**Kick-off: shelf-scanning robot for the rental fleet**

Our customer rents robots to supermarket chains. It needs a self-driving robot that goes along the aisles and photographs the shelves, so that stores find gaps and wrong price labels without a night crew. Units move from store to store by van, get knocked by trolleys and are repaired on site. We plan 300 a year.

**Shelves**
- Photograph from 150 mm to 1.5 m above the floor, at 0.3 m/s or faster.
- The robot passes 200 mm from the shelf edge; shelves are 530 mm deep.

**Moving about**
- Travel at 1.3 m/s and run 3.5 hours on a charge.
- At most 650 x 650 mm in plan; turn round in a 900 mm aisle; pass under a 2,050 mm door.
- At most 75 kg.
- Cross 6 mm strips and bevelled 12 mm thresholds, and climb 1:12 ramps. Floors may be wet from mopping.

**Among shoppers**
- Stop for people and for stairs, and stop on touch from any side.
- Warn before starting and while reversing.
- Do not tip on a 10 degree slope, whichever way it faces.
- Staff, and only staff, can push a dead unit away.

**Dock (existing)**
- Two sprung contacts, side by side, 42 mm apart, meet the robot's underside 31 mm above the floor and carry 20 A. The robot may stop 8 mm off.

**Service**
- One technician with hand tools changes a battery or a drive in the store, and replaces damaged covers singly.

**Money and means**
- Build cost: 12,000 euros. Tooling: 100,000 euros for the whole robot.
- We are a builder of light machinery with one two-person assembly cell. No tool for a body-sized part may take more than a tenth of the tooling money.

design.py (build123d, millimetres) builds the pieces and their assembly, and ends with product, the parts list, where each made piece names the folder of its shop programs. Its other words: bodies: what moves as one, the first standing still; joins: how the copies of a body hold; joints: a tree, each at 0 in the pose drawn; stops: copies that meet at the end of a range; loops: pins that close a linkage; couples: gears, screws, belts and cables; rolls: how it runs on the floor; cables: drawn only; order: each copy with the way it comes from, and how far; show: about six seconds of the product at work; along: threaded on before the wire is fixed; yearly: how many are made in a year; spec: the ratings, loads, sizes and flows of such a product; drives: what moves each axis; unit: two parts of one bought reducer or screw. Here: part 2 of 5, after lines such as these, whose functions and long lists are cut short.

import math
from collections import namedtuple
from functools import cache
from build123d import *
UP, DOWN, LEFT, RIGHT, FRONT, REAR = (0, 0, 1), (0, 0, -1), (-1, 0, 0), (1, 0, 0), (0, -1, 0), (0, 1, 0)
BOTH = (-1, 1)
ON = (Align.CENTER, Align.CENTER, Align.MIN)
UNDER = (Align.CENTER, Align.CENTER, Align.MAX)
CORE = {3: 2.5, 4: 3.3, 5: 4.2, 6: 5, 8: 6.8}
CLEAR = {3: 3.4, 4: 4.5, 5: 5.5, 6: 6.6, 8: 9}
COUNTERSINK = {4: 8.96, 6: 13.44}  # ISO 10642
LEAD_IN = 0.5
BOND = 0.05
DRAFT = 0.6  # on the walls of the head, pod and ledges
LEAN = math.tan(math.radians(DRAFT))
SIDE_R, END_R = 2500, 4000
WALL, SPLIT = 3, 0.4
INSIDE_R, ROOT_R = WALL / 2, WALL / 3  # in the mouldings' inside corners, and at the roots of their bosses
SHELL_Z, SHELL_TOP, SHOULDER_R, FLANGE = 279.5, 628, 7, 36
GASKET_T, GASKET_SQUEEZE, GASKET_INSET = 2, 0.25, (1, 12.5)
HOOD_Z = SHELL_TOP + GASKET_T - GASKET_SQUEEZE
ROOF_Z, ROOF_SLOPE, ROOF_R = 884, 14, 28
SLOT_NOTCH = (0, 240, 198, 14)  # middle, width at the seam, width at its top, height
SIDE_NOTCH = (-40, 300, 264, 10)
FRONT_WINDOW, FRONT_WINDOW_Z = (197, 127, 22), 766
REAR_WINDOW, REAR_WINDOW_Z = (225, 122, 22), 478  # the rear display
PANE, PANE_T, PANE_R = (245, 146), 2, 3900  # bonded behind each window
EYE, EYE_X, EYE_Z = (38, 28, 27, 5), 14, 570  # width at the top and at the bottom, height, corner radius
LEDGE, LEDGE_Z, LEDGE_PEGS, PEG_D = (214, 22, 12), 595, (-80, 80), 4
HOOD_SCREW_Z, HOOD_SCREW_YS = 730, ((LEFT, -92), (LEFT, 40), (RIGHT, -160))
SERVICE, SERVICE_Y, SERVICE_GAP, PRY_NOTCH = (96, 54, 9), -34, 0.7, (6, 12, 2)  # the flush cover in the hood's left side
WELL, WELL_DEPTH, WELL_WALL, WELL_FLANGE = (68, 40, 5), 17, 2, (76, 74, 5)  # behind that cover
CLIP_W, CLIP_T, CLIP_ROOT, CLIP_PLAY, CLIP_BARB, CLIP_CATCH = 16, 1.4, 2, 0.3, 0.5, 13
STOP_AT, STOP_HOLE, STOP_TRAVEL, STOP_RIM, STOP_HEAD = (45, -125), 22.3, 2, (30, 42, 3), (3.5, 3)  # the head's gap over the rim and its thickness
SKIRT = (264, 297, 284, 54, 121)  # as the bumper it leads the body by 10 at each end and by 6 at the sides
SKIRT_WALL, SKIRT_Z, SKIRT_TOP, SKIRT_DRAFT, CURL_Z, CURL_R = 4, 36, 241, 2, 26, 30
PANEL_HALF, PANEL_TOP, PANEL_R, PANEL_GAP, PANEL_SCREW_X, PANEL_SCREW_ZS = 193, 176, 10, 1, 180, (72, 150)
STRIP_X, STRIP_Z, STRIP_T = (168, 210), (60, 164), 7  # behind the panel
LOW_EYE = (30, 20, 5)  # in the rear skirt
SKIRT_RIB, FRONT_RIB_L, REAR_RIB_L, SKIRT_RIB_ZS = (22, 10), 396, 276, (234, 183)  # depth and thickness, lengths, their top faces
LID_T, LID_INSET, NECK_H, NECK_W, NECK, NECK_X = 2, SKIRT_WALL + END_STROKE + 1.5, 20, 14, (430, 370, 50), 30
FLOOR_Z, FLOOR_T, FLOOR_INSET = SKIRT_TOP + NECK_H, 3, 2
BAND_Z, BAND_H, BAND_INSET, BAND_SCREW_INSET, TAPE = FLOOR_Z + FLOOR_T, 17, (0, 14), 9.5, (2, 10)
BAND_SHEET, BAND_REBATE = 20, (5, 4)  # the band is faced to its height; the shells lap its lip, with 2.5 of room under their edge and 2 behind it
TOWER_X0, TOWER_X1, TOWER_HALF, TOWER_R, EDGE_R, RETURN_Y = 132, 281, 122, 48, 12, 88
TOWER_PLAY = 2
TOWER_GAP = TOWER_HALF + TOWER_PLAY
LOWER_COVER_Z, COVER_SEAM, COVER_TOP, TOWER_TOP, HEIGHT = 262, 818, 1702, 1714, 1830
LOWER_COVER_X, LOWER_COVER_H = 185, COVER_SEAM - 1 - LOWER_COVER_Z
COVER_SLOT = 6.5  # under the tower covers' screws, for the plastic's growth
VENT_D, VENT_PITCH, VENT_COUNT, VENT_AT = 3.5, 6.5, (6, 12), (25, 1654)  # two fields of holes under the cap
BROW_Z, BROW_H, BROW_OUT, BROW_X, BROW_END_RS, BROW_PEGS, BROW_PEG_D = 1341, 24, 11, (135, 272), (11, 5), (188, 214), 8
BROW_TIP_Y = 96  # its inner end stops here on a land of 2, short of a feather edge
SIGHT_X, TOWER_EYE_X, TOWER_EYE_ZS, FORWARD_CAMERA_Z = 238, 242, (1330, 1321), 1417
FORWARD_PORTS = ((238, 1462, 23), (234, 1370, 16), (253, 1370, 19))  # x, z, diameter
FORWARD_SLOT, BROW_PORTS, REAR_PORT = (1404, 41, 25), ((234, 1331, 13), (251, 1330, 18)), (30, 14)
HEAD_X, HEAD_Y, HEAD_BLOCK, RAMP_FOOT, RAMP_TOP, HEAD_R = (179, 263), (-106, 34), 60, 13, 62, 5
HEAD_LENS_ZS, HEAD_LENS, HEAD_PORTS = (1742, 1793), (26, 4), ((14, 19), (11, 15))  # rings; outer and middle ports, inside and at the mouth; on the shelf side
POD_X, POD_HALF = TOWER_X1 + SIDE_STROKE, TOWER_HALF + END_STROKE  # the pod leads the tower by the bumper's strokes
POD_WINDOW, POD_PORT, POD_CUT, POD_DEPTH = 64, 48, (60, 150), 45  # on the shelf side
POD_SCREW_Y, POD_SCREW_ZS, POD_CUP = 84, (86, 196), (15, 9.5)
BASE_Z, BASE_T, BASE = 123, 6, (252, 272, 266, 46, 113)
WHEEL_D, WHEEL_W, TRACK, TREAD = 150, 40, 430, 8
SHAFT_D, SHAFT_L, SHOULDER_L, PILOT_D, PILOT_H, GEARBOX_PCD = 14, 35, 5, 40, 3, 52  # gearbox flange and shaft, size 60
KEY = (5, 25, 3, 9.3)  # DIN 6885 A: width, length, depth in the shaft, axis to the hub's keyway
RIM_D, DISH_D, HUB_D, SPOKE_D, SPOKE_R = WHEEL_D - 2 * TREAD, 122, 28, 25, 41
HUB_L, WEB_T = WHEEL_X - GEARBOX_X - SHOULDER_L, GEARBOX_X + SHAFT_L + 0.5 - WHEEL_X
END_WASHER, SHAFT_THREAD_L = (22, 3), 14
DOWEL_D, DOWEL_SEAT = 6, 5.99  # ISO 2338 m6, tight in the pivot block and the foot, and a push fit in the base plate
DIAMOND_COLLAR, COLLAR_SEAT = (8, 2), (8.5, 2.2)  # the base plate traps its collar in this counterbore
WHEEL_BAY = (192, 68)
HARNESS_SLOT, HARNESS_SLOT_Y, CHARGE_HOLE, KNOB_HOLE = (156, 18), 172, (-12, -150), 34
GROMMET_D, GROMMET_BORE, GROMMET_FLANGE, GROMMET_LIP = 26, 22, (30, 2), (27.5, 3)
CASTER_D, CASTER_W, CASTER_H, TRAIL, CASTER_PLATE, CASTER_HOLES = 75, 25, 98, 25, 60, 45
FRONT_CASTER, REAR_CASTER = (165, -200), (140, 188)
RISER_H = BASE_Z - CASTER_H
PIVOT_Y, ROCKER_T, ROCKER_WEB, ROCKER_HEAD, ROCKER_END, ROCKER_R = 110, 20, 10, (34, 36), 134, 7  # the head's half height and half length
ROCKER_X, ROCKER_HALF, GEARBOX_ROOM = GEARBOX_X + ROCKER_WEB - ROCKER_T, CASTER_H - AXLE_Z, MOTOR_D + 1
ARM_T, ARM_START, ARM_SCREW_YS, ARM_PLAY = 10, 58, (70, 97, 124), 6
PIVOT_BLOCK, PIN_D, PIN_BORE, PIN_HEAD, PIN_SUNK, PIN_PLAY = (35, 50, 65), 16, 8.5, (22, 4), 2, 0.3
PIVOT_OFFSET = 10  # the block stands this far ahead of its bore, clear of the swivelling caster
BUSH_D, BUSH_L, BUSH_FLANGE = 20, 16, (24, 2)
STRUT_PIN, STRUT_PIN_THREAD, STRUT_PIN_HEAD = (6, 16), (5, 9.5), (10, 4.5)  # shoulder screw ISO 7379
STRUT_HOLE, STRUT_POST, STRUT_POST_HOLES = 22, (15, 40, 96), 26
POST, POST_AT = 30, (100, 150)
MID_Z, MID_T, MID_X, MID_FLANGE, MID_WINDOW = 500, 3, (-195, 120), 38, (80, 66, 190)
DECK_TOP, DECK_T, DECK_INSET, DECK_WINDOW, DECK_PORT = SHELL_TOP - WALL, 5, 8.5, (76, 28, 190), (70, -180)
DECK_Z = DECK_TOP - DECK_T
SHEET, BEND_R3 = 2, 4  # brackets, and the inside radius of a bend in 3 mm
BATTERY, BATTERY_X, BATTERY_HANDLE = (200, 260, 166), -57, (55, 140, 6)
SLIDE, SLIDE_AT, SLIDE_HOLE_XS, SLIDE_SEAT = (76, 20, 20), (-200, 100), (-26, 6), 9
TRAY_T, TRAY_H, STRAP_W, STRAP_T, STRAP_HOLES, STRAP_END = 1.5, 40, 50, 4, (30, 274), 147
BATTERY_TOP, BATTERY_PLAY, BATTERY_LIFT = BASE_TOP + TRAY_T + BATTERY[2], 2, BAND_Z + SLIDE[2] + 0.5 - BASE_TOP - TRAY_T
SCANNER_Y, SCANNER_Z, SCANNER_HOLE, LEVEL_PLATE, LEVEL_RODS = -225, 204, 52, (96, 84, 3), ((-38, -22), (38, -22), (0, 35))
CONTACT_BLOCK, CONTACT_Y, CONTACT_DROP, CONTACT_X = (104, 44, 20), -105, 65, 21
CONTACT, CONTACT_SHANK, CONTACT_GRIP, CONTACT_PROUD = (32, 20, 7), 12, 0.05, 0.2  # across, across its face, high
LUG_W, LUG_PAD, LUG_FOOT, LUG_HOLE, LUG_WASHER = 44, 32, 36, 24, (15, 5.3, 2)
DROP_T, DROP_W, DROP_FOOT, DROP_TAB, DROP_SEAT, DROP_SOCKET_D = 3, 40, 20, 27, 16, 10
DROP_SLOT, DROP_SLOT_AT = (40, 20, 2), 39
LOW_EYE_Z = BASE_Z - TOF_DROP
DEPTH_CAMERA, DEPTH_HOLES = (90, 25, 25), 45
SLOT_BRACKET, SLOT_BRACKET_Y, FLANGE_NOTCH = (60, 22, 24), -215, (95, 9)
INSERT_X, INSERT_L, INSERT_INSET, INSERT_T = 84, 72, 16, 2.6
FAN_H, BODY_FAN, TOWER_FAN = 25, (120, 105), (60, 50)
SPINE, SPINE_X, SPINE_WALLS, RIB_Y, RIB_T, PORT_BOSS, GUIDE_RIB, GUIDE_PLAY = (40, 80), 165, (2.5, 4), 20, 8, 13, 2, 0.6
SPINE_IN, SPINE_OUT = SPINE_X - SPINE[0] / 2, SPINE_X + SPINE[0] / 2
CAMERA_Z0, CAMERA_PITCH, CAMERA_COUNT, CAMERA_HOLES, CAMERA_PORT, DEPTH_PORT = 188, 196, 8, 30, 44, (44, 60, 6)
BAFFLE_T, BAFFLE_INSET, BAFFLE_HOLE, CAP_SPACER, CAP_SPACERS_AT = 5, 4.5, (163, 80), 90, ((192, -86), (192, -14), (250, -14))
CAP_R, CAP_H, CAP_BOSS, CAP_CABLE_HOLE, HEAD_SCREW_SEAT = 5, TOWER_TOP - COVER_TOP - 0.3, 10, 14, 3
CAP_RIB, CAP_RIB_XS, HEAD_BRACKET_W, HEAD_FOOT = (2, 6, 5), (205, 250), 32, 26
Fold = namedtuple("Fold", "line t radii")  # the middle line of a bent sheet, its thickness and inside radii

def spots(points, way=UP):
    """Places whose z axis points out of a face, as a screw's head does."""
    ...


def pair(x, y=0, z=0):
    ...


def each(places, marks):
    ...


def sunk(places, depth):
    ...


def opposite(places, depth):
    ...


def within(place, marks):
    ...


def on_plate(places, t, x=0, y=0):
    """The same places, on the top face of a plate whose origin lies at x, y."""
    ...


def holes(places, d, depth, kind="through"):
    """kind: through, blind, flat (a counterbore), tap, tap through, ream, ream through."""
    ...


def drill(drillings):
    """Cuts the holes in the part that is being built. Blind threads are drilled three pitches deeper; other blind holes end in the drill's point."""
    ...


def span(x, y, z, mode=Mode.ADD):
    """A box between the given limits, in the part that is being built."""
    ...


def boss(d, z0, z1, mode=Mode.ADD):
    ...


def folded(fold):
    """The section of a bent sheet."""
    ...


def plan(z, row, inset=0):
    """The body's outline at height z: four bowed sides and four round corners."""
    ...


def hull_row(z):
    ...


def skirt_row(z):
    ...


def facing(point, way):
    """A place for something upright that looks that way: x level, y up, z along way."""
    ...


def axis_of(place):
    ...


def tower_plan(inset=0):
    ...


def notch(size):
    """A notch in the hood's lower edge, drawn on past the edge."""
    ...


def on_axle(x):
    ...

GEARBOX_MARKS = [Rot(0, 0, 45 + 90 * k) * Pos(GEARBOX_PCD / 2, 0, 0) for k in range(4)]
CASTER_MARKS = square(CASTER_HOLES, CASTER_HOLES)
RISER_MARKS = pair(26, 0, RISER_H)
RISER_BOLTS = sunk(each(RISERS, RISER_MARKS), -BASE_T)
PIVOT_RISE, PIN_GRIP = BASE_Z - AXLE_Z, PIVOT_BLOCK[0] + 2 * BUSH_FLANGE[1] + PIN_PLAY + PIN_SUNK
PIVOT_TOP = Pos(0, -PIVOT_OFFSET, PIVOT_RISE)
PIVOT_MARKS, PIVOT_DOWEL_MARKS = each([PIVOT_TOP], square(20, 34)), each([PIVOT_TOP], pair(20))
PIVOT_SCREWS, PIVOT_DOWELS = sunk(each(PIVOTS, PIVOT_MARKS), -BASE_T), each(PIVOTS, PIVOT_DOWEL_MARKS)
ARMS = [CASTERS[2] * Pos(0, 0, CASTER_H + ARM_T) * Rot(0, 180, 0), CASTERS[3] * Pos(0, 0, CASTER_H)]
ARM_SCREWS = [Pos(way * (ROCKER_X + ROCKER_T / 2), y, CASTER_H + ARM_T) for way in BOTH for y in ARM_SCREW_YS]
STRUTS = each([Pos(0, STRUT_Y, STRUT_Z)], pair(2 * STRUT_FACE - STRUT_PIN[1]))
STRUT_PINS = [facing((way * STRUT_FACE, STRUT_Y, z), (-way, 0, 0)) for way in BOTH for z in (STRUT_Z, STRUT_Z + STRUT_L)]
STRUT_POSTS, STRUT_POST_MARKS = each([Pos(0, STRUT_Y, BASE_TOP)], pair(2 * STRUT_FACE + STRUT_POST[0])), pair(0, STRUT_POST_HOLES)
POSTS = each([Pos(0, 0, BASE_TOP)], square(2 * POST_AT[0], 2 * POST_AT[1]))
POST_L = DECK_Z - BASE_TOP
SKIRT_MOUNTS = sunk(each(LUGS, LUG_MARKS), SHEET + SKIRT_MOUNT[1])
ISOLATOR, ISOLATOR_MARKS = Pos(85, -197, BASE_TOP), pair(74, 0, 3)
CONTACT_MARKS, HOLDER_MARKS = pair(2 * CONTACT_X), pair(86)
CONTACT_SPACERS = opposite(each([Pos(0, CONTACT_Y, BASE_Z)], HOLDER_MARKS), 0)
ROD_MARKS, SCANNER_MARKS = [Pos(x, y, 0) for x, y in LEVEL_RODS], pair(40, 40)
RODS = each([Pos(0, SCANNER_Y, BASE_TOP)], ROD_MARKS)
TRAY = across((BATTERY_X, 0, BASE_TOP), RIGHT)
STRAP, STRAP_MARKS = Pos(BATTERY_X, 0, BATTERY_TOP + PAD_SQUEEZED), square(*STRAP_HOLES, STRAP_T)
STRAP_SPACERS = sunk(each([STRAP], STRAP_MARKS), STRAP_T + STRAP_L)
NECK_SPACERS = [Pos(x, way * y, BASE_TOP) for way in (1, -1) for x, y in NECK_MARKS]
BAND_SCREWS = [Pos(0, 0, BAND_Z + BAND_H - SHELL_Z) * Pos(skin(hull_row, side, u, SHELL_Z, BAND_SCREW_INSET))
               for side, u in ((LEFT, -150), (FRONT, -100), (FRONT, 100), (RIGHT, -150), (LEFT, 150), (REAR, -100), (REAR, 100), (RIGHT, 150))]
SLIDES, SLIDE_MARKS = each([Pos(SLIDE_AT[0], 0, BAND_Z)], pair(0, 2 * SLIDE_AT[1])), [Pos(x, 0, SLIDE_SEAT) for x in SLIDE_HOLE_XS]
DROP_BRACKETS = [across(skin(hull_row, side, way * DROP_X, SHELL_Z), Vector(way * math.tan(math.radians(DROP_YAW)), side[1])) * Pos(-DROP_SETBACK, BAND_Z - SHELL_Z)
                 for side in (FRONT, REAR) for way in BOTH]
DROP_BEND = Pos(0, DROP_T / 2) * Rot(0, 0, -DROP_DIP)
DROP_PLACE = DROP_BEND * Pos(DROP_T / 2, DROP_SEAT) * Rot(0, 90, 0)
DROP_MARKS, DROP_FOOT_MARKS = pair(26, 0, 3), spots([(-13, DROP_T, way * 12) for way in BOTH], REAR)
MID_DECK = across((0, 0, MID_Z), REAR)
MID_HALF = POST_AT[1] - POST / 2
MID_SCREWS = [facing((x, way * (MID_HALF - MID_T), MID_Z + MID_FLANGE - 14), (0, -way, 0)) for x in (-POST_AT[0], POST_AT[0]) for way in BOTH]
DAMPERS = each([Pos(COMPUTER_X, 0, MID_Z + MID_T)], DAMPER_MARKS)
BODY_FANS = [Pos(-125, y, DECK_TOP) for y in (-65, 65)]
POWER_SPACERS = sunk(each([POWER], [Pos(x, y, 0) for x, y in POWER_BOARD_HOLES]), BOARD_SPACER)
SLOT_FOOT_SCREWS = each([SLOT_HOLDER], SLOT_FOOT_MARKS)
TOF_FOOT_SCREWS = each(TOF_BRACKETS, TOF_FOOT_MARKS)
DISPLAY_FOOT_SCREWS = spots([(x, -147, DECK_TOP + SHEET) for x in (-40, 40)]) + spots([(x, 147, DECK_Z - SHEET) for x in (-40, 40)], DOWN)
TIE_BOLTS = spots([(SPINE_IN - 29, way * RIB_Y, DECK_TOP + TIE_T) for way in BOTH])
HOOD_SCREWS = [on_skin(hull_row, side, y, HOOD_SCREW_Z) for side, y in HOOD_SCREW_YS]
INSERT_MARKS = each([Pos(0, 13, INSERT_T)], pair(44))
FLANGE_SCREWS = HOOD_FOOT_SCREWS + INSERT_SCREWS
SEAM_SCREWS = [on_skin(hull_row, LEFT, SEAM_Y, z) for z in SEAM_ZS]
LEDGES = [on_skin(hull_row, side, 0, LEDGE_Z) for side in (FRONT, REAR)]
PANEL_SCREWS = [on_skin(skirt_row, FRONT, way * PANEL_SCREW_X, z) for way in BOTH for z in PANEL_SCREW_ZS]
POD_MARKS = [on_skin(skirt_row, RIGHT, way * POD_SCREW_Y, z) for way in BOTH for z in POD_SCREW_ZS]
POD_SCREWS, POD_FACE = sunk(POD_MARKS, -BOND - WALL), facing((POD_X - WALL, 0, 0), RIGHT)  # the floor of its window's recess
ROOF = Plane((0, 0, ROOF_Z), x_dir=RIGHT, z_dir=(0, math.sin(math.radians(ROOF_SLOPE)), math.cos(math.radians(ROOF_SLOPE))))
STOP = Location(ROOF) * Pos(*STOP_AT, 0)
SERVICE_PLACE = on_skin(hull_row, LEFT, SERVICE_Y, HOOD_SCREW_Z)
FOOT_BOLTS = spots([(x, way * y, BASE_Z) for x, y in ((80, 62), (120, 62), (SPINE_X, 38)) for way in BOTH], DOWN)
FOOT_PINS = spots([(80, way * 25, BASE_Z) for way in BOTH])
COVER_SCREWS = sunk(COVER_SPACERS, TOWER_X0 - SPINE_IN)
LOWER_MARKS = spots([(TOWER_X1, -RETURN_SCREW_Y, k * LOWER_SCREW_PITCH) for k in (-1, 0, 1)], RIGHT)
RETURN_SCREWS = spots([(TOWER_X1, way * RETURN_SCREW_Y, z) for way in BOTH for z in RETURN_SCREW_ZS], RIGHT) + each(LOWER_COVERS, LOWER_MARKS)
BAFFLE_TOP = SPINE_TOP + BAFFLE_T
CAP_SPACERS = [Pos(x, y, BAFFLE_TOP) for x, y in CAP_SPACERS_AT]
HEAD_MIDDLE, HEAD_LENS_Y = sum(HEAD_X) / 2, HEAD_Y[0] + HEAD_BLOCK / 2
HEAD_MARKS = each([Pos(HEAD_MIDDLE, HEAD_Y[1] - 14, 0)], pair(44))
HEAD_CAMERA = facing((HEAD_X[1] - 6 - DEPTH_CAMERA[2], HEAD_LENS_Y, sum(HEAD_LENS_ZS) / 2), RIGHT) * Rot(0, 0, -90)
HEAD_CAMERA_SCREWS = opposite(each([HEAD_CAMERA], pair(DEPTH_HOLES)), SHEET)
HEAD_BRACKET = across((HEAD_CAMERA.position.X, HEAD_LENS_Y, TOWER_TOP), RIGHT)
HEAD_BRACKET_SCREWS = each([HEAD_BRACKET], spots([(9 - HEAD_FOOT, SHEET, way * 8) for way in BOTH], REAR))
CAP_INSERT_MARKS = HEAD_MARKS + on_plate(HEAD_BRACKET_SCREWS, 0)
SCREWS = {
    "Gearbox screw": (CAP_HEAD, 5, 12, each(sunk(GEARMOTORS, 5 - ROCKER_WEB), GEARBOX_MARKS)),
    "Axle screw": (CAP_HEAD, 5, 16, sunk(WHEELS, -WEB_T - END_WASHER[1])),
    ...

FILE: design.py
def heads(name):
    return SCREWS[name][3]


# ---------------------------------------------------------------- covers


@cache
def hull(inset=0):
    with BuildPart() as body:
        loft([plan(z, hull_row(z), inset) for z in range(250, 1001, 150)])
    return body.part


@cache
def hood_body(inset):
    with BuildPart() as body:
        add(hull(inset))
        split(bisect_by=ROOF.offset(-inset), keep=Keep.BOTTOM)
        fillet(body.faces().sort_by(Axis.Z)[-1].edges(), ROOF_R - inset)
    return body.part


@cache
def shell_body(inset):
    with BuildPart() as body:
        add(hull(inset))
        split(bisect_by=Plane.XY.offset(SHELL_TOP - inset), keep=Keep.BOTTOM)
        fillet(body.faces().sort_by(Axis.Z)[-1].edges(), SHOULDER_R - inset)
    return body.part


@cache
def skirt_body(inset):
    with BuildPart() as body:
        loft([plan(z, skirt_row(z), inset) for z in (CURL_Z + inset, SKIRT_TOP + 20)], ruled=True)
        fillet(body.faces().sort_by(Axis.Z)[0].edges(), CURL_R - inset)
    return body.part


FAR = 400
SEEN_FROM = {side: Plane(facing((0, 0, 0), side)) for side in (FRONT, REAR, LEFT, RIGHT)}


def opening(size, u, z):
    with BuildSketch() as outline:
        with Locations((u, z)):
            RectangleRounded(*size)
    return outline.sketch


def cut_through(side, outlines):
    """Routs the outlines, as seen from that side, through the wall on that side of the cover that is being built."""
    for outline in outlines:
        extrude(SEEN_FROM[side].offset(100) * outline, FAR, dir=side, mode=Mode.SUBTRACT)


def hood_openings():
    return {FRONT: [opening(FRONT_WINDOW, 0, FRONT_WINDOW_Z), notch(SLOT_NOTCH)], REAR: [notch(SLOT_NOTCH)],
            LEFT: [opening(SERVICE, -SERVICE_Y, HOOD_SCREW_Z), notch((-SIDE_NOTCH[0], *SIDE_NOTCH[1:]))]}


HOOD_HOLES = holes(HOOD_SCREWS, CLEAR[4], WALL) + holes([STOP], STOP_HOLE, WALL)


def make_hood():
    with BuildPart() as hood:
        add(hood_body(0))
        add(hood_body(WALL), mode=Mode.SUBTRACT)
        split(bisect_by=Plane.XY.offset(HOOD_Z))
        extrude(tower_plan(-TOWER_PLAY), HEIGHT, dir=UP, mode=Mode.SUBTRACT)
        for side, outlines in hood_openings().items():
            cut_through(side, outlines)
        drill(HOOD_HOLES)
    return hood.part


def make_service_well():
    """Bonded behind the hood's wall, it seats the service cover and carries the network socket"""
    w, h, r = WELL
    with BuildPart() as well:
        extrude(opening(WELL_FLANGE, 0, 0), -2 * WALL)
        extrude(opening((w + 2 * WELL_WALL, h + 2 * WELL_WALL, r + WELL_WALL), 0, 0), -WELL_DEPTH - WALL)
        add(SERVICE_PLACE.inverse() * hull(WALL + BOND), mode=Mode.INTERSECT)
        extrude(opening(WELL, 0, 0), -WELL_DEPTH, mode=Mode.SUBTRACT)
        span((-CLIP_W / 2 - 1, CLIP_W / 2 + 1), (-h, h), (-CLIP_CATCH, -WELL_DEPTH), Mode.SUBTRACT)
        boss(STOP_HOLE, -2 * WELL_DEPTH, 0, Mode.SUBTRACT)
    return well.part


def make_service_cover():
    """Two clips hold it in the well, with a 30 degree lead-in and a 45 degree return; a fingernail lifts it at the notch."""
    w, h, r = (size - k * SERVICE_GAP for size, k in zip(SERVICE, (2, 2, 1)))
    back, rise = WELL[1] / 2 - CLIP_PLAY, CLIP_PLAY + CLIP_BARB
    foot = CLIP_PLAY - CLIP_CATCH - BOND
    tip = foot - rise - 0.5 - rise / math.tan(math.radians(30))
    with BuildPart() as cover:
        extrude(opening((w, h, r), 0, 0), 2 * WALL, both=True)
        add(SERVICE_PLACE.inverse() * hull(0), mode=Mode.INTERSECT)
        add(SERVICE_PLACE.inverse() * hull(WALL + BOND), mode=Mode.SUBTRACT)
        extrude(opening(PRY_NOTCH, w / 2, 0), 2 * WALL, both=True, mode=Mode.SUBTRACT)
        with BuildSketch(Plane.YZ):
            Polygon((back - CLIP_T - CLIP_ROOT, 1 - WALL), (back - CLIP_T, -WALL - CLIP_ROOT), (back - CLIP_T, tip), (back, tip),
                    (back + rise, foot - rise - 0.5), (back + rise, foot - rise), (back, foot), (back, 1 - WALL), align=None)
            mirror(about=Plane.YZ)
        extrude(amount=CLIP_W / 2, both=True)
    return cover.part


def eye_outline(inset=0):
    top, bottom, h, r = EYE
    half = [(bottom / 2 - inset, inset - h / 2), (top / 2 - inset, h / 2 - inset)]
    with BuildSketch() as outline:
        Polygon(*half, *[(-x, y) for x, y in half[::-1]], align=None)
        fillet(outline.vertices(), r - inset)
    return outline.sketch


def shell_openings(side):
    eye = Pos(EYE_X, EYE_Z) * eye_outline()
    return [eye] if side == FRONT else [eye, opening(REAR_WINDOW, 0, REAR_WINDOW_Z)]


def shell_holes(side):
    pegs = each([LEDGES[side == REAR]], [Pos(x, 0, -x * x / (2 * END_R)) for x in LEDGE_PEGS])
    flange = [p for p in on_plate(FLANGE_SCREWS, SHELL_TOP) if p.position.Y * side[1] > 0]
    return holes(pegs, PEG_D + 0.5, WALL) + holes(flange + SEAM_SCREWS * (side == REAR), CLEAR[4], WALL)


def flange_opening(side):
    """What lies inside a shell's flange; in front it is notched, so that the depth camera stands close behind its slot"""
    w, inset = FLANGE_NOTCH
    with BuildSketch() as outline:
        add(plan(0, hull_row(SHELL_TOP), FLANGE))
        if side == FRONT:
            add(opening((w, 2 * FLANGE, 5), 0, inset + FLANGE - hull_row(SHELL_TOP)[1]))
    return outline.sketch


def shell_half(side):
    with BuildPart() as shell:
        add(shell_body(0))
        add(shell_body(WALL), mode=Mode.SUBTRACT)
        span((-FAR, FAR), (side[1] * SPLIT, side[1] * FAR), (SHELL_Z, HEIGHT), Mode.INTERSECT)
        extrude(Pos(0, 0, DECK_Z) * flange_opening(side), 20, dir=UP, mode=Mode.SUBTRACT)
        span((SPINE_IN, FAR), (-TOWER_GAP, TOWER_GAP), (0, HEIGHT), Mode.SUBTRACT)
        cut_through(side, shell_openings(side))
        drill(shell_holes(side))
    return shell.part


def make_front_shell():
    return shell_half(FRONT)


def make_rear_shell():
    return shell_half(REAR)


def panel_outline(gap=0):
    return opening((2 * (PANEL_HALF + gap), PANEL_TOP + 2 * gap, PANEL_R + gap), 0, PANEL_TOP / 2)


def skirt_openings(side):
    pod = opening((2 * POD_CUT[0], 2 * (SKIRT_TOP - POD_CUT[1]), 10), 0, SKIRT_TOP)  # behind the pod
    return {side: [panel_outline(PANEL_GAP) if side == FRONT else opening(LOW_EYE, 0, LOW_EYE_Z)], RIGHT: [pod]}


def skirt_holes(side):
    return holes([p for p in POD_MARKS if p.position.Y * side[1] > 0], CLEAR[4], SKIRT_WALL)


def skirt_half(side):
    with BuildPart() as skirt:
        add(skirt_body(0))
        add(skirt_body(SKIRT_WALL), mode=Mode.SUBTRACT)
        span((-FAR, FAR), (side[1] * SPLIT, side[1] * FAR), (SKIRT_Z, SKIRT_TOP), Mode.INTERSECT)
        for way, outlines in skirt_openings(side).items():
            cut_through(way, outlines)
        drill(skirt_holes(side))
    return skirt.part


def make_front_skirt():
    return skirt_half(FRONT)


def make_rear_skirt():
    return skirt_half(REAR)


PANEL_HOLES = holes(PANEL_SCREWS, CLEAR[4], SKIRT_WALL)


def make_skirt_panel():
    with BuildPart() as panel:
        add(skirt_body(0))
        add(skirt_body(SKIRT_WALL), mode=Mode.SUBTRACT)
        split(bisect_by=Plane.XY.offset(SKIRT_Z))
        extrude(SEEN_FROM[FRONT] * panel_outline(), FAR, dir=FRONT, mode=Mode.INTERSECT)
        with Locations(PANEL_SCREWS):
            CounterSinkHole(CLEAR[4] / 2, COUNTERSINK[4] / 2, SKIRT_WALL + 1, 90)
    return panel.part


def panel_strip(way):
    """Bonded inside the skirt, it carries the panel's two inserts on one side"""
    with BuildPart() as strip:
        add(skirt_body(SKIRT_WALL + BOND))
        add(skirt_body(SKIRT_WALL + STRIP_T), mode=Mode.SUBTRACT)
        span([way * x for x in STRIP_X], (-FAR, 0), STRIP_Z, Mode.INTERSECT)
        drill(holes(sunk([p for p in PANEL_SCREWS if p.position.X * way > 0], SKIRT_WALL), 5, STRIP_T))
    return strip.part


def make_left_panel_strip():
    return panel_strip(-1)


def make_right_panel_strip():
    return panel_strip(1)


def skirt_rib(length):
    """Bonded on edge inside the skirt, it carries a touch high on the bumper out to the corners, so that the whole ring moves and opens a switch"""
    (depth, t), r = SKIRT_RIB, END_R - SKIRT_WALL
    with BuildPart() as rib:
        with BuildSketch() as outline:
            Rectangle(length, 2 * depth)
            with Locations((0, -r)):
                Circle(r, mode=Mode.INTERSECT)
            fillet(outline.vertices().group_by(Axis.Y)[0], 8)
        extrude(amount=t)
    return rib.part


def make_front_skirt_rib():
    return skirt_rib(FRONT_RIB_L)


def make_rear_skirt_rib():
    return skirt_rib(REAR_RIB_L)


def pane_dome(inset):
    with BuildPart() as dome:
        with Locations((0, 0, -PANE_R)):
            Sphere(PANE_R - inset, rotation=(90, 0, 90))
        span((-FAR / 2, FAR / 2), (-FAR / 3, FAR / 3), (-20, 1), Mode.INTERSECT)
    return dome.part


def make_display_pane():
    with BuildPart() as pane:
        add(pane_dome(0))
        add(pane_dome(PANE_T), mode=Mode.SUBTRACT)
        Box(*PANE, 20, mode=Mode.INTERSECT)
    return pane.part


def wall_behind():
    """The bowed end wall that a ledge lies on."""
    with BuildPart() as wall:
        with BuildSketch(Plane.XZ):
            with Locations((0, BOND - END_R)):
                Circle(END_R)
        extrude(amount=FAR, both=True)
    return wall.part


def ledge_body(inset):
    w, h, out = LEDGE
    edge, slant = h / 2 - inset, 1.13 * inset
    with BuildPart() as body:
        with BuildSketch(Plane.YZ) as section:
            Polygon((-edge, -4), (edge, -4), (edge - 6 * LEAN, 2 - slant + inset / 2), (-edge + 3, out - slant - inset / 2), (-edge + 16 * LEAN, out - slant - inset / 2), align=None)
            fillet(section.vertices().group_by(Axis.Y)[-1], 2 - 0.6 * inset)
        extrude(amount=w / 2, both=True)
        extrude(Pos(0, 0, -4) * opening((w - 2 * inset, 2 * h, 1), 0, 0), 2 * out, taper=1, mode=Mode.INTERSECT)
    return body.part


def make_ledge():
    """The wedge over each body sensor, cored from behind; its back follows the wall."""
    with BuildPart() as ledge:
        add(ledge_body(0))
        add([ledge_body(2), wall_behind()], mode=Mode.SUBTRACT)
        with Locations([(x, 0, -WALL - 0.5) for x in LEDGE_PEGS]):
            Cone(PEG_D / 2 - 0.2, PEG_D / 2, WALL + LEDGE[2], align=ON)
        add(ledge_body(0), mode=Mode.INTERSECT)
    return ledge.part


def make_sensor_bezel():
    w, _, h, r = EYE
    with BuildPart() as bezel:
        with BuildSketch(Plane.XY.offset(-WALL - 2 * BOND)):
            RectangleRounded(w + 10, h + 10, r)
        extrude(amount=-2)
        with BuildSketch(Plane.XY.offset(-WALL - 2 * BOND)):
            add(eye_outline(0.7))
        extrude(amount=WALL)
        with BuildSketch():
            add(eye_outline(3))
        extrude(amount=-10, mode=Mode.SUBTRACT)
    return bezel.part


def make_slot_insert():
    """A black screen; they stand behind the hood's slots, and leave the middle of the front one open for its camera."""
    with BuildPart() as insert:
        span((-INSERT_L / 2, INSERT_L / 2), (0, 19), (0, INSERT_T))
        with BuildSketch(Plane.XY.offset(INSERT_T)):
            Rectangle(INSERT_L, 2.5, align=(Align.CENTER, Align.MIN))
        extrude(amount=SLOT_NOTCH[3] + 10 - INSERT_T, taper=DRAFT)
        fillet(insert.faces().filter_by(Plane.XY).sort_by(Axis.Z)[1].edges().sort_by(Axis.Y)[0], INSIDE_R)
        drill(holes(INSERT_MARKS, CLEAR[4], INSERT_T))
    return insert.part


def rim(z, inset, t):
    """A strip round the body's outline at height z, open where the tower stands."""
    with BuildPart() as strip:
        extrude(plan(0, hull_row(z), inset[0]), t, dir=UP)
        extrude(plan(0, hull_row(z), inset[1]), t, dir=UP, mode=Mode.SUBTRACT)
        span((0, FAR), (-TOWER_GAP, TOWER_GAP), (0, t), Mode.SUBTRACT)
    return strip.part


def seam_gasket(side):
    with BuildPart() as gasket:
        add(rim(SHELL_TOP, GASKET_INSET, GASKET_T))
        span((-FAR, FAR), (side[1] * SPLIT, side[1] * FAR), (0, GASKET_T), Mode.INTERSECT)
    return gasket.part


def make_front_seam_gasket():
    return seam_gasket(FRONT)


def make_rear_seam_gasket():
    return seam_gasket(REAR)


def band_holes(side):
    return holes(on_plate([p for p in BAND_SCREWS if p.position.Y * side[1] > 0], BAND_H), CLEAR[3], BAND_H)


def light_band(side):
    with BuildPart() as band:
        add(rim(SHELL_Z, BAND_INSET, BAND_H - BAND_REBATE[1]))
        add(rim(SHELL_Z, (BAND_REBATE[0], BAND_INSET[1]), BAND_H))
        span((-FAR, FAR), (side[1] * SPLIT, side[1] * FAR), (0, BAND_H), Mode.INTERSECT)
        drill(band_holes(side))
    return band.part


def make_front_light_band():
    return light_band(FRONT)


def make_rear_light_band():
    return light_band(REAR)


def neck_plan(inset=0):
    return opening((NECK[0] - 2 * inset, NECK[1] - 2 * inset, NECK[2] - inset), NECK_X, 0)


NECK_HOLES = holes(on_plate(NECK_SPACERS[:3], NECK_H), CLEAR[4], NECK_H)


def make_neck_half():
    with BuildPart() as neck:
        extrude(neck_plan(), NECK_H)
        extrude(neck_plan(NECK_W), NECK_H, mode=Mode.SUBTRACT)
        span((-FAR, FAR), (-SPLIT, FAR), (0, NECK_H), Mode.SUBTRACT)
        span((0, FAR), (-TOWER_GAP, 0), (0, NECK_H), Mode.SUBTRACT)
        drill(NECK_HOLES)
    return neck.part


def gap_plate(outline, t, drillings):
    """One of the two black plates between which the laser scanner looks out."""
    with BuildPart() as plate:
        extrude(outline, t, dir=UP)
        extrude(neck_plan(NECK_W), t, mode=Mode.SUBTRACT)
        span((0, FAR), (-TOWER_GAP, TOWER_GAP), (0, t), Mode.SUBTRACT)
        drill(holes(on_plate(NECK_SPACERS, t), CLEAR[4], t) + holes([Pos(0, SCANNER_Y, t)], SCANNER_HOLE, t) + drillings)
    return plate.part


FLOOR_HOLES = holes(on_plate(BAND_SCREWS + heads("Drop bracket screw") + heads("Slide screw"), FLOOR_T), 3, FLOOR_T, "tap through")

def make_skirt_lid():
    return gap_plate(plan(0, SKIRT, LID_INSET), LID_T, [])


def make_shell_floor():
    with BuildPart() as floor:
        add(gap_plate(plan(0, hull_row(SHELL_Z), FLOOR_INSET), FLOOR_T, FLOOR_HOLES))
        for place in each(DROP_BRACKETS, [Pos(0, -BAND_Z) * Rot(-90, 0, 0)]):  # the drop sensors' slots
            extrude(place * opening(DROP_SLOT, DROP_SLOT_AT, 0), FLOOR_T, dir=UP, mode=Mode.SUBTRACT)
    return floor.part


def cover_fold(way, whole=True):
    """The middle line of a tower cover, from the seam (or from inside the body) round to the shelf side."""
    y, x0, x1 = way * (TOWER_HALF - WALL / 2), TOWER_X0 + WALL / 2, TOWER_X1 - WALL / 2
    start = [(x0, way * SPLIT), (x0, y)] if whole else [(LOWER_COVER_X, y)]
    return Fold([*start, (x1, y), (x1, way * RETURN_Y)], WALL, [TOWER_R - WALL] * whole + [EDGE_R - WALL])


def tower_ports(ports):
    """Round sensor openings in the tower's front."""
    return [h for x, z, d in ports for h in holes(spots([(x, -TOWER_HALF - BROW_OUT, z)], FRONT), d, BROW_OUT + WALL)]


def screw_slots(places):
    """Cuts upright slots for these screws in the tower cover that is being built."""
    for place in places:
        way = axis_of(place)
        extrude(facing(place.position, way) * opening((CLEAR[4], COVER_SLOT, 2), 0, 0), WALL, dir=-way, mode=Mode.SUBTRACT)


def upper_cover(way):
    with BuildPart() as cover:
        extrude(Pos(0, 0, COVER_SEAM) * folded(cover_fold(way)), COVER_TOP - COVER_SEAM, dir=UP)
        with BuildSketch(Plane.YZ.offset(TOWER_X0)):
            with Locations((way * VENT_AT[0], VENT_AT[1])), GridLocations(VENT_PITCH, VENT_PITCH, *VENT_COUNT):
                Circle(VENT_D / 2)
        extrude(amount=WALL, mode=Mode.SUBTRACT)
        screw_slots([p for p in COVER_SCREWS + RETURN_SCREWS[:8] if p.position.Y * way > 0])
        drill(holes(spots([(x, way * TOWER_HALF, BROW_Z) for x in BROW_PEGS], (0, way, 0)), BROW_PEG_D + 0.5, WALL))
        with BuildSketch(Plane.XZ):
            with Locations((SIGHT_X, FORWARD_SLOT[0]) if way < 0 else (TOWER_EYE_X, TOWER_EYE_ZS[1])):
                SlotOverall(*FORWARD_SLOT[1:], rotation=90) if way < 0 else SlotOverall(*REAR_PORT)
        extrude(amount=FAR, dir=(0, way, 0), mode=Mode.SUBTRACT)
        if way < 0:
            drill(tower_ports(FORWARD_PORTS + BROW_PORTS))
    return cover.part


def make_front_tower_cover():
    return upper_cover(-1)


def make_rear_tower_cover():
    return upper_cover(1)


def make_lower_tower_cover():
    with BuildPart() as cover:
        extrude(folded(cover_fold(-1, False)), LOWER_COVER_H / 2, both=True)
        screw_slots(LOWER_MARKS)
    return cover.part


def brow(way):
    """The rounded ledge over a tower sensor; it fades out round the inner corner, and both its ends are rounded."""
    with BuildPart() as ledge:
        extrude(Pos(0, way * BROW_OUT, BROW_Z) * tower_plan(), BROW_H / 2, both=True)
        fillet(ledge.edges().filter_by(Plane.XY), BROW_OUT - 2)
        extrude(tower_plan(-BOND), HEIGHT, dir=UP, mode=Mode.SUBTRACT)
        with BuildSketch(Plane.XZ.offset(-way * BROW_TIP_Y)) as outline:
            with Locations((sum(BROW_X) / 2, BROW_Z)):
                Rectangle(BROW_X[1] - BROW_X[0], BROW_H + 1)
            for end, r in zip((0, -1), BROW_END_RS):
                fillet(outline.vertices().group_by(Axis.X)[end], r)
        extrude(amount=FAR, dir=(0, way, 0), mode=Mode.INTERSECT)
        with Locations(spots([(x, way * (TOWER_HALF + 1), BROW_Z) for x in BROW_PEGS], (0, way, 0))):
            Cylinder(BROW_PEG_D / 2, WALL + 0.5, align=UNDER)
        if way < 0:
            drill(tower_ports(BROW_PORTS))
    return ledge.part


def make_front_brow():
    return brow(-1)


def make_rear_brow():
    return brow(1)


def cap_body(inset):
    with BuildPart() as body:
        extrude(Pos(0, 0, -CAP_H) * tower_plan(inset), CAP_H - inset, dir=UP, taper=1)
        fillet(body.edges().group_by(Axis.Z)[-1], CAP_R - inset)
    return body.part


def make_tower_cap():
    rib_t, rib_w, rib_h = CAP_RIB
    camera, boss_l = HEAD_CAMERA.position, TOWER_TOP - BAFFLE_TOP - CAP_SPACER
    with BuildPart() as cap:
        add(cap_body(0))
        add(cap_body(WALL), mode=Mode.SUBTRACT)
        # Bosses, the ribs that steady the covers and the one that locates the head
        with Locations(on_plate(CAP_SPACERS, -boss_l) + sunk(CAP_INSERT_MARKS, boss_l)):
            Cone(CAP_BOSS / 2 - 0.2, CAP_BOSS / 2, boss_l - 1, align=ON)
        with BuildSketch(Plane.XY.offset(-WALL + 1)):
            with Locations([(x, way * (TOWER_HALF - WALL - 0.1 - rib_w / 2)) for x in CAP_RIB_XS for way in BOTH]):
                Rectangle(rib_t, rib_w)
        extrude(amount=CAP_H + rib_h - WALL + 1, dir=DOWN, taper=DRAFT)
        with BuildSketch(Plane.XY.offset(-WALL + 1)):
            with Locations([(x, way * (TOWER_HALF - WALL)) for x in CAP_RIB_XS for way in BOTH]):
                Rectangle(rib_t, WALL)
        extrude(amount=CAP_H - WALL + 1, dir=DOWN, taper=DRAFT)
        with BuildSketch():
            with Locations((HEAD_MIDDLE, HEAD_Y[0] + WALL + 1.3)):
                SlotOverall(HEAD_X[1] - HEAD_X[0] - 2 * WALL - 0.6, rib_t)
        extrude(amount=rib_h, taper=1)
        for marks, d, land in ((on_plate(CAP_SPACERS, 0), CLEAR[4], WALL), (CAP_INSERT_MARKS, 5, 6)):
            drill(holes(marks, d, land))
            with Locations(sunk(marks, land)):
                Cone(d / 2 + 0.2, d / 2, boss_l - land, align=UNDER, mode=Mode.SUBTRACT)
        drill(holes([Pos(camera.X + DEPTH_CAMERA[2] / 2, camera.Y, 0)], CAP_CABLE_HOLE, WALL))
    return cap.part


HEAD_FOLD = Fold([(-HEAD_FOOT, SHEET / 2), (-SHEET / 2, SHEET / 2), (-SHEET / 2, HEAD_CAMERA.position.Z - TOWER_TOP + DEPTH_HOLES / 2 + 7)], SHEET, [SHEET])


def make_head_bracket():
    """It stands the head's camera on the cap"""
    return bracket(HEAD_FOLD, HEAD_BRACKET_W, holes(within(HEAD_BRACKET, HEAD_CAMERA_SCREWS), CLEAR[3], SHEET) + holes(within(HEAD_BRACKET, HEAD_BRACKET_SCREWS), CLEAR[4], SHEET))


def head_body(inset):
    front, rear, top = HEAD_Y[0] + inset, HEAD_Y[1] - inset, HEIGHT - TOWER_TOP - inset
    back, lean = HEAD_Y[0] + HEAD_BLOCK - inset, LEAN * top
    with BuildPart() as body:
        with BuildSketch(Plane.YZ.offset(HEAD_MIDDLE)) as profile:
            with BuildLine():
                toe, knee = (rear - LEAN * RAMP_FOOT, RAMP_FOOT - inset), (back + lean / 2, RAMP_TOP - inset)
                Polyline(toe, (rear, 0), (front, 0), (front + lean, top), (back, top), knee)
                RadiusArc(knee, toe, -85 - inset)
            make_face()
            fillet(profile.vertices().group_by(Axis.Y)[-1], HEAD_R - inset)
        extrude(amount=FAR, both=True)
        extrude(opening((HEAD_X[1] - HEAD_X[0] - 2 * inset, FAR, 1), HEAD_MIDDLE, 0), 2 * top, taper=DRAFT, mode=Mode.INTERSECT)
        sides = [e for face in body.faces().sort_by(Axis.X)[:: len(body.faces()) - 1] for e in face.edges() if e.center().Z > 0.1]
        if inset:
            fillet([*sides, body.faces().sort_by(Axis.Y)[-1].edges().sort_by(Axis.Z)[-1]], INSIDE_R)
        else:
            fillet(sides, 2)
    return body.part


HEAD_LENSES = spots([(HEAD_X[1] + HEAD_LENS[1], HEAD_LENS_Y, z - TOWER_TOP) for z in HEAD_LENS_ZS], RIGHT)
HEAD_PROJECTOR = spots([(HEAD_X[1], HEAD_LENS_Y, sum(HEAD_LENS_ZS) / 2 - TOWER_TOP)], RIGHT)


def make_head():
    ring, proud = HEAD_LENS
    with BuildPart() as head:
        add(head_body(0))
        with Locations(HEAD_LENSES):
            Cone(ring / 2, ring / 2 - 1, proud + 1.5, align=UNDER)
        add(head_body(WALL), mode=Mode.SUBTRACT)
        with Locations(HEAD_MARKS):
            Cone(6.2, 6.4, RAMP_FOOT - 1, align=ON)
        with Locations(sunk(HEAD_MARKS, -HEAD_SCREW_SEAT)):
            Cone(4, 4.3, 15, align=ON, mode=Mode.SUBTRACT)
        for places, (inside, mouth), rim_h in zip((HEAD_LENSES, HEAD_PROJECTOR), HEAD_PORTS, (proud, 0)):
            with Locations(places):
                Cone(inside / 2, mouth / 2, rim_h + WALL + 2, align=UNDER, mode=Mode.SUBTRACT)
        drill(holes(sunk(HEAD_MARKS, -HEAD_SCREW_SEAT), CLEAR[4], HEAD_SCREW_SEAT))
    return head.part


def pod_window_outline(gap=0):
    return opening((POD_WINDOW + 2 * gap, POD_WINDOW + 2 * gap, 6 + gap), RIB_Y, CAMERA_Z0)


def pod_body(inset):
    with BuildPart() as body:
        with BuildSketch(Plane.YZ.offset(POD_X - POD_DEPTH)) as outline:
            with Locations((0, (SKIRT_Z + SKIRT_TOP) / 2)):
                Rectangle(2 * (POD_HALF - inset), SKIRT_TOP - SKIRT_Z - 2 * inset)
            fillet(outline.vertices().group_by(Axis.Y)[0], EDGE_R + 1 - inset)
        extrude(amount=POD_DEPTH - inset, taper=DRAFT)
        fillet(body.faces().sort_by(Axis.X)[-1].edges().sort_by(Axis.Z)[:-1], EDGE_R - 1 - inset)
        if inset:
            fillet(body.faces().sort_by(Axis.Z)[-1].edges().sort_by(Axis.X)[1:], INSIDE_R)
    return body.part


def bumper_room():
    return Pos(BOND, 0, 0) * skirt_body(0)


def pod_cups(d, past):
    """Drafted cones from the pod's face down to its screws' seats, or that far past them."""
    with BuildPart() as cups:
        for seat in POD_SCREWS:
            with BuildPart():
                with Locations(spots([(POD_X - past / 4, seat.position.Y, seat.position.Z)], RIGHT)):
                    Cone(d / 2, d / 2 + POD_DEPTH * LEAN, POD_DEPTH, align=UNDER)
                split(bisect_by=Plane(seat).offset(-past))
    return cups.part


def make_pod():
    """The tower's foot on the skirt: it lies on both halves and moves with them."""
    with BuildPart() as pod:
        add(pod_body(0))
        add(pod_body(WALL), mode=Mode.SUBTRACT)
        add(pod_cups(POD_CUP[0], WALL + 1))
        add([pod_cups(POD_CUP[1], 0), bumper_room()], mode=Mode.SUBTRACT)
        extrude(Plane(POD_FACE).offset(-WALL) * pod_window_outline(2.5), WALL + 1, dir=RIGHT)
        inside = pod.faces().filter_by(Plane.YZ).sort_by(Axis.X)[-2]
        fillet([e for root in inside.inner_wires() for e in root.edges()], ROOT_R)
        extrude(POD_FACE * pod_window_outline(0.3), WALL, dir=RIGHT, mode=Mode.SUBTRACT)
        drill(holes(spots([p.position for p in POD_SCREWS], RIGHT), 5, WALL) + holes([POD_FACE * Pos(RIB_Y, CAMERA_Z0)], POD_PORT, WALL))
    return pod.part


def make_pod_window():
    with BuildPart() as window:
        extrude(pod_window_outline(), WALL)
    return window.part


# ---------------------------------------------------------------- chassis


def base_holes(places, d, kind="tap through"):
    return holes(on_plate(places, BASE_T), d, BASE_T, kind)


BASE_HOLES = [
    *base_holes(RISER_BOLTS + POSTS + FOOT_BOLTS, CLEAR[8], "through"),
    *base_holes(PIVOT_DOWELS + FOOT_PINS, DOWEL_D, "ream through"),
    *base_holes(SKIRT_MOUNTS + STRAP_SPACERS, 5),
    *base_holes(RODS, CLEAR[5], "through"),
    *base_holes(heads("Damper post screw"), CLEAR[6], "through"),
    *base_holes(heads("Power part screw") + NECK_SPACERS + CONTACT_SPACERS + TOF_FOOT_SCREWS[4:], 4),
    *base_holes(heads("Bump switch screw"), 3),
]
BASE_COUNTERSINKS = base_holes(PIVOT_SCREWS, CLEAR[6], "through")


def make_base_plate():
    with BuildPart() as plate:
        with BuildSketch():
            add(plan(0, BASE))
            with Locations(pair(2 * WHEEL_BAY[0] + 100)):
                RectangleRounded(100, 2 * WHEEL_BAY[1], 4, mode=Mode.SUBTRACT)
            with Locations((0, HARNESS_SLOT_Y)):
                SlotOverall(*HARNESS_SLOT, mode=Mode.SUBTRACT)
            with Locations(CHARGE_HOLE):
                Circle(GROMMET_D / 2, mode=Mode.SUBTRACT)
            with Locations(on_plate([ISOLATOR], 0)):
                Circle(KNOB_HOLE / 2, mode=Mode.SUBTRACT)
            with Locations(on_plate(STRUTS, 0)):
                Circle(STRUT_HOLE / 2, mode=Mode.SUBTRACT)
        extrude(amount=BASE_T, dir=UP)
        drill(BASE_HOLES)
        with Locations([h.place for h in BASE_COUNTERSINKS]):
            CounterSinkHole(CLEAR[6] / 2, COUNTERSINK[6] / 2, BASE_T, 90)
    return plate.part


def round_edges(part, d, axis=Axis.Z):
    return part.edges().filter_by(GeomType.CIRCLE).filter_by(lambda e: abs(e.radius - d / 2) < 0.001).sort_by(axis)


def ring(outside, bore, length):
    with BuildPart() as part:
        boss(outside, 0, length)
        boss(bore, 0, length, Mode.SUBTRACT)
        chamfer(round_edges(part, outside), LEAD_IN)
    return part.part


def make_end_washer():
    return ring(END_WASHER[0], CLEAR[5], END_WASHER[1])


HUB_HOLES = holes([Rot(0, 0, 30 + 60 * k) * Pos(SPOKE_R, 0, 0) * Rot(180, 0, 0) for k in range(6)], SPOKE_D, WEB_T)


def make_wheel_hub():
    """Keyed on the gearbox's shaft, and drawn against its shoulder."""
    with BuildPart() as hub:
        boss(RIM_D, 0, WHEEL_W)
        boss(HUB_D, -HUB_L, 0)
        boss(DISH_D, WEB_T, WHEEL_W, Mode.SUBTRACT)
        boss(SHAFT_D, -HUB_L, WEB_T, Mode.SUBTRACT)
        chamfer(round_edges(hub, SHAFT_D)[0], LEAD_IN)
        span((0, KEY[3]), (-KEY[0] / 2, KEY[0] / 2), (-HUB_L, WEB_T), Mode.SUBTRACT)
        drill(HUB_HOLES)
    return hub.part


def make_tyre():
    """Crowned a little, so that it leaves its mould and scrubs little in a turn."""
    with BuildPart() as tyre:
        with BuildSketch(Plane.XZ) as section:
            with BuildLine():
                Polyline((WHEEL_D / 2 - 1.5, 0), (RIM_D / 2, 0), (RIM_D / 2, WHEEL_W), (WHEEL_D / 2 - 1.5, WHEEL_W))
                ThreePointArc((WHEEL_D / 2 - 1.5, WHEEL_W), (WHEEL_D / 2, WHEEL_W / 2), (WHEEL_D / 2 - 1.5, 0))
            make_face()
            fillet(section.vertices().group_by(Axis.X)[-1], 2)
        revolve(axis=Axis.Z)
    return tyre.part


RISER_HOLES = holes(RISER_MARKS, 8, 16, "tap") + holes(opposite(CASTER_MARKS, 0), 6, 11, "tap")


def make_caster_riser():
    with BuildPart() as riser:
        Box(CASTER_PLATE, CASTER_PLATE, RISER_H, align=ON)
        drill(RISER_HOLES)
    return riser.part


ROCKER_HOLES = [
    *holes(sunk(GEARBOX_MARKS, -ROCKER_T), CLEAR[5], ROCKER_WEB),
    *holes(sunk(GEARBOX_MARKS, -ROCKER_T), 9.5, 5, "flat"),
    *holes([Pos(0, PIVOT_Y, ROCKER_T)], 8, ROCKER_T, "tap through"),
]
ROCKER_EDGE_HOLES = [h for way in BOTH for h in holes(spots([(way * ROCKER_HALF, y, ROCKER_T / 2) for y in ARM_SCREW_YS], (way, 0, 0)), 6, 12, "tap")]


def rocker_plan():
    high, long = ROCKER_HEAD
    half = [(high, -long), (high, long - 8), (ROCKER_HALF, long + 3), (ROCKER_HALF, ROCKER_END)]
    with BuildSketch() as outline:
        Polygon(*half, *[(-x, y) for x, y in half[::-1]], align=None)
        fillet(outline.vertices().group_by(Axis.Y)[-1], 3)
        fillet(outline.vertices().filter_by_position(Axis.Y, -long, long + 3), ROCKER_R + 2)
    return outline.sketch


def make_rocker():
    """It takes the gearbox in its head and the caster arm on its tail; both edges are tapped, so that it serves either side."""
    with BuildPart() as rocker:
        extrude(rocker_plan(), ROCKER_T)
        boss(GEARBOX_ROOM, 0, ROCKER_T - ROCKER_WEB, Mode.SUBTRACT)
        boss(PILOT_D, 0, ROCKER_T, Mode.SUBTRACT)
        with Locations((0, PIVOT_Y)):
            boss(PIN_D, 0, PIN_SUNK, Mode.SUBTRACT)
        chamfer([round_edges(rocker, PILOT_D)[0], round_edges(rocker, PIN_D)[0]], LEAD_IN)
        drill(ROCKER_HOLES + ROCKER_EDGE_HOLES)
    return rocker.part


ARM_HOLES = [
    *holes(sunk(CASTER_MARKS, -ARM_T), 6, ARM_T, "tap through"),
    *holes(within(ARMS[1], ARM_SCREWS[len(ARM_SCREW_YS) :]), CLEAR[6], ARM_T),
    *holes(within(ARMS[1], [STRUT_PINS[2]]), STRUT_PIN_THREAD[0], 12, "tap"),
]


def make_caster_arm():
    """It reaches in from the rocker's tail, behind the pivot block, and carries the rear caster and the damper's lower pin."""
    half, inner, start = CASTER_PLATE / 2, ROCKER_X - REAR_CASTER[0], ARM_START - REAR_CASTER[1]
    outer, neck = inner + ROCKER_T, PIVOT_Y - PIVOT_OFFSET + PIVOT_BLOCK[1] / 2 + ARM_PLAY - REAR_CASTER[1]
    with BuildPart() as arm:
        with BuildSketch() as outline:
            Polygon((inner, start), (outer, start), (outer, -half), (inner, half), (-half, half), (-half, -half), (inner - ROCKER_T, neck), (inner, neck), align=None)
            fillet(outline.vertices(), 4)
        extrude(amount=ARM_T)
        drill(ARM_HOLES)
    return arm.part


PIVOT_HOLES = [
    *holes(PIVOT_MARKS, 6, 12, "tap"),
    *holes(PIVOT_DOWEL_MARKS[1:], COLLAR_SEAT[0], COLLAR_SEAT[1] - 0.3 * (COLLAR_SEAT[0] - DIAMOND_COLLAR[0]), "blind"),  # the collar's rim seats on the drill's cone
    *holes(PIVOT_DOWEL_MARKS, DOWEL_SEAT, 12, "ream"),
    *holes([on_axle(PIVOT_BLOCK[0] / 2)], BUSH_D, PIVOT_BLOCK[0], "ream through"),
]


def make_pivot_block():
    with BuildPart() as block:
        with Locations(PIVOT_TOP):
            Box(*PIVOT_BLOCK, align=UNDER)
        drill(PIVOT_HOLES)
    return block.part


PIN_SHANK = PIN_D - 0.04


def make_pivot_pin():
    """A headed sleeve that its screw draws into the rocker's seat; it turns in the two bushes."""
    with BuildPart() as pin:
        boss(PIN_HEAD[0], -PIN_HEAD[1], 0)
        boss(PIN_SHANK, 0, PIN_GRIP)
        boss(PIN_BORE, -PIN_HEAD[1], PIN_GRIP, Mode.SUBTRACT)
        chamfer(round_edges(pin, PIN_SHANK)[-1], LEAD_IN)
    return pin.part


STRUT_POST_DRILLINGS = holes(opposite(STRUT_POST_MARKS, 0), 6, 12, "tap") + holes(within(STRUT_POSTS[1], [STRUT_PINS[3]]), STRUT_PIN_THREAD[0], STRUT_POST[0], "tap through")


def make_damper_post():
    with BuildPart() as post:
        Box(*STRUT_POST, align=ON)
        drill(STRUT_POST_DRILLINGS)
    return post.part


SLOT_LIP = 2.2


def post_section():
    """30 x 30 profile with four slots of 8."""
    face = POST / 2
    half = [(face + 1, 4.1), (face - SLOT_LIP, 4.1), (face - SLOT_LIP, 8.25), (face - 4.5, 8.25), (face - 9, 4)]
    with BuildSketch() as section:
        RectangleRounded(POST, POST, 2)
        with PolarLocations(0, 4):
            Polygon(*half, *[(x, -y) for x, y in half[::-1]], align=None, mode=Mode.SUBTRACT)
        Circle(CORE[8] / 2, mode=Mode.SUBTRACT)
    return section.sketch


POST_HOLES = holes([Pos(0, 0, POST_L), Rot(180, 0, 0)], 8, 18, "tap")


def make_post():
    with BuildPart() as post:
        extrude(post_section(), POST_L)
        drill(POST_HOLES)
    return post.part


def channel(half, h, t, r):
    return Fold([(t / 2 - half, h), (t / 2 - half, t / 2), (half - t / 2, t / 2), (half - t / 2, h)], t, [r, r])


MID_FOLD = channel(MID_HALF, MID_FLANGE, MID_T, BEND_R3)
CLINCH_HOLE = {4: 5.4, 5: 6.4}
MID_HOLES = holes(within(MID_DECK, DAMPERS), CLINCH_HOLE[5], MID_T, "ream through")


def make_computer_deck():
    x, w, length = MID_WINDOW
    with BuildPart() as deck:
        extrude(Pos(0, 0, MID_X[0]) * folded(MID_FOLD), MID_X[1] - MID_X[0], dir=UP)
        with BuildSketch(Plane.XZ):
            with Locations((0, x)):
                RectangleRounded(length, w, 10)
        extrude(amount=-MID_T, mode=Mode.SUBTRACT)
        drill(MID_HOLES + holes(within(MID_DECK, MID_SCREWS), CLEAR[6], MID_T))
    return deck.part


DECK_HOLES = [
    *holes(on_plate(FLANGE_SCREWS + heads("Fan screw")[:8] + TOF_FOOT_SCREWS[:4] + SLOT_FOOT_SCREWS + DISPLAY_FOOT_SCREWS + heads("Controller screw"), DECK_T), 4, DECK_T, "tap through"),
    *holes(on_plate(POWER_SPACERS, DECK_T), 3, DECK_T, "tap through"),
]


def make_top_deck():
    x, w, length = DECK_WINDOW
    with BuildPart() as deck:
        with BuildSketch():
            add(plan(0, hull_row(DECK_Z), DECK_INSET))
            with Locations((SPINE_IN - 2 + FAR / 2, 0)):
                RectangleRounded(FAR, 2 * TOWER_GAP, 6, mode=Mode.SUBTRACT)
            with Locations((x, 0)):
                RectangleRounded(w, length, 10, mode=Mode.SUBTRACT)
            with Locations(on_plate(BODY_FANS, 0)):
                Circle(BODY_FAN[0] / 2 - 3, mode=Mode.SUBTRACT)
            with Locations(DECK_PORT):
                Circle(GROMMET_D / 2, mode=Mode.SUBTRACT)
        extrude(amount=DECK_T, dir=UP)
        drill(DECK_HOLES + holes(on_plate(POSTS, DECK_T), CLEAR[8], DECK_T) + holes(on_plate(TIE_BOLTS, DECK_T), CLEAR[6], DECK_T))
    return deck.part


TRAY_FOLD = channel(BATTERY[0] / 2 + BATTERY_PLAY + TRAY_T, TRAY_H, TRAY_T, TRAY_T)


def make_battery_tray():
    with BuildPart() as tray:
        extrude(folded(TRAY_FOLD), BATTERY[1] / 2, both=True)
        span((-STRAP_W / 2, STRAP_W / 2), (0, TRAY_T), (-STRAP_END, STRAP_END))
        drill(holes(within(TRAY, STRAP_SPACERS), CLEAR[5], TRAY_T))
    return tray.part


def bracket(fold, width, drillings):
    with BuildPart() as part:
        extrude(folded(fold), width / 2, both=True)
        drill(drillings)
    return part.part


def make_battery_strap():
    with BuildPart() as strap:
        extrude(opening((STRAP_W, 2 * STRAP_END, 4), 0, 0), STRAP_T)
        drill(holes(STRAP_MARKS, CLEAR[5], STRAP_T))
    return strap.part


SLIDE_HOLES = holes(sunk(SLIDE_MARKS, SLIDE_SEAT - SLIDE[2]), CLEAR[3], SLIDE[2]) + holes(sunk(SLIDE_MARKS, SLIDE_SEAT - SLIDE[2]), 6.5, SLIDE[2] - SLIDE_SEAT, "flat")


def make_battery_slide():
    with BuildPart() as slide:
        Box(*SLIDE, align=ON)
        drill(SLIDE_HOLES)
    return slide.part


def make_scanner_plate():
    w, length, t = LEVEL_PLATE
    with BuildPart() as plate:
        extrude(opening((w, length, 6), 0, 4), t)
        drill(holes(on_plate(ROD_MARKS, t), CLEAR[5], t) + holes(on_plate(SCANNER_MARKS, t), CLEAR[3], t))
    return plate.part


HOLDER_HOLES = [
    *holes(opposite(HOLDER_MARKS, 0), CLEAR[4], CONTACT_BLOCK[2]),
    *holes(opposite(HOLDER_MARKS, 0), 8, 5, "flat"),
    *holes(opposite(CONTACT_MARKS, 0), CONTACT_SHANK, CONTACT_BLOCK[2], "ream through"),
]


def make_contact_block():
    with BuildPart() as block:
        Box(*CONTACT_BLOCK, align=ON)
        drill(HOLDER_HOLES)
    return block.part


CONTACT_TOP = CONTACT_BLOCK[2] + CONTACT_PROUD
CONTACT_HOLES = holes([Pos(0, 0, CONTACT_TOP)], 5, 12, "tap")


def make_charging_contact():
    """Its shank stands proud of the block, so that the lead's lug is clamped on copper alone."""
    d, face, h = CONTACT
    with BuildPart() as contact:
        boss(d, -h / 2, 0)
        with Locations((0, 0, -h)):
            Cone(face / 2, d / 2, h / 2, align=ON)
        boss(CONTACT_SHANK + CONTACT_GRIP, 0, CONTACT_TOP)
        chamfer(round_edges(contact, CONTACT_SHANK + CONTACT_GRIP)[-1], LEAD_IN)
        drill(CONTACT_HOLES)
    return contact.part


DROP_FOLD = Fold([(-DROP_FOOT, DROP_T / 2), (0, DROP_T / 2), tuple((DROP_BEND * Pos(0, DROP_TAB)).position)[:2]], DROP_T, [BEND_R3])
DROP_HOLES = holes(each([DROP_PLACE], sunk(DROP_MARKS, 3)), 3, DROP_T, "tap through") + holes([DROP_PLACE], DROP_SOCKET_D, DROP_T)


def make_drop_bracket():
    return bracket(DROP_FOLD, DROP_W, DROP_HOLES + holes(DROP_FOOT_MARKS, CLEAR[3], DROP_T))


LUG_LEAN = math.tan(math.radians(SKIRT_DRAFT))
LUG_FOLD = Fold([(-LUG_FOOT, -SHEET / 2), (-SHEET / 2 * (1 + LUG_LEAN), -SHEET / 2), (-SHEET / 2 - LUG_PAD * LUG_LEAN, -LUG_PAD)], SHEET, [SHEET])
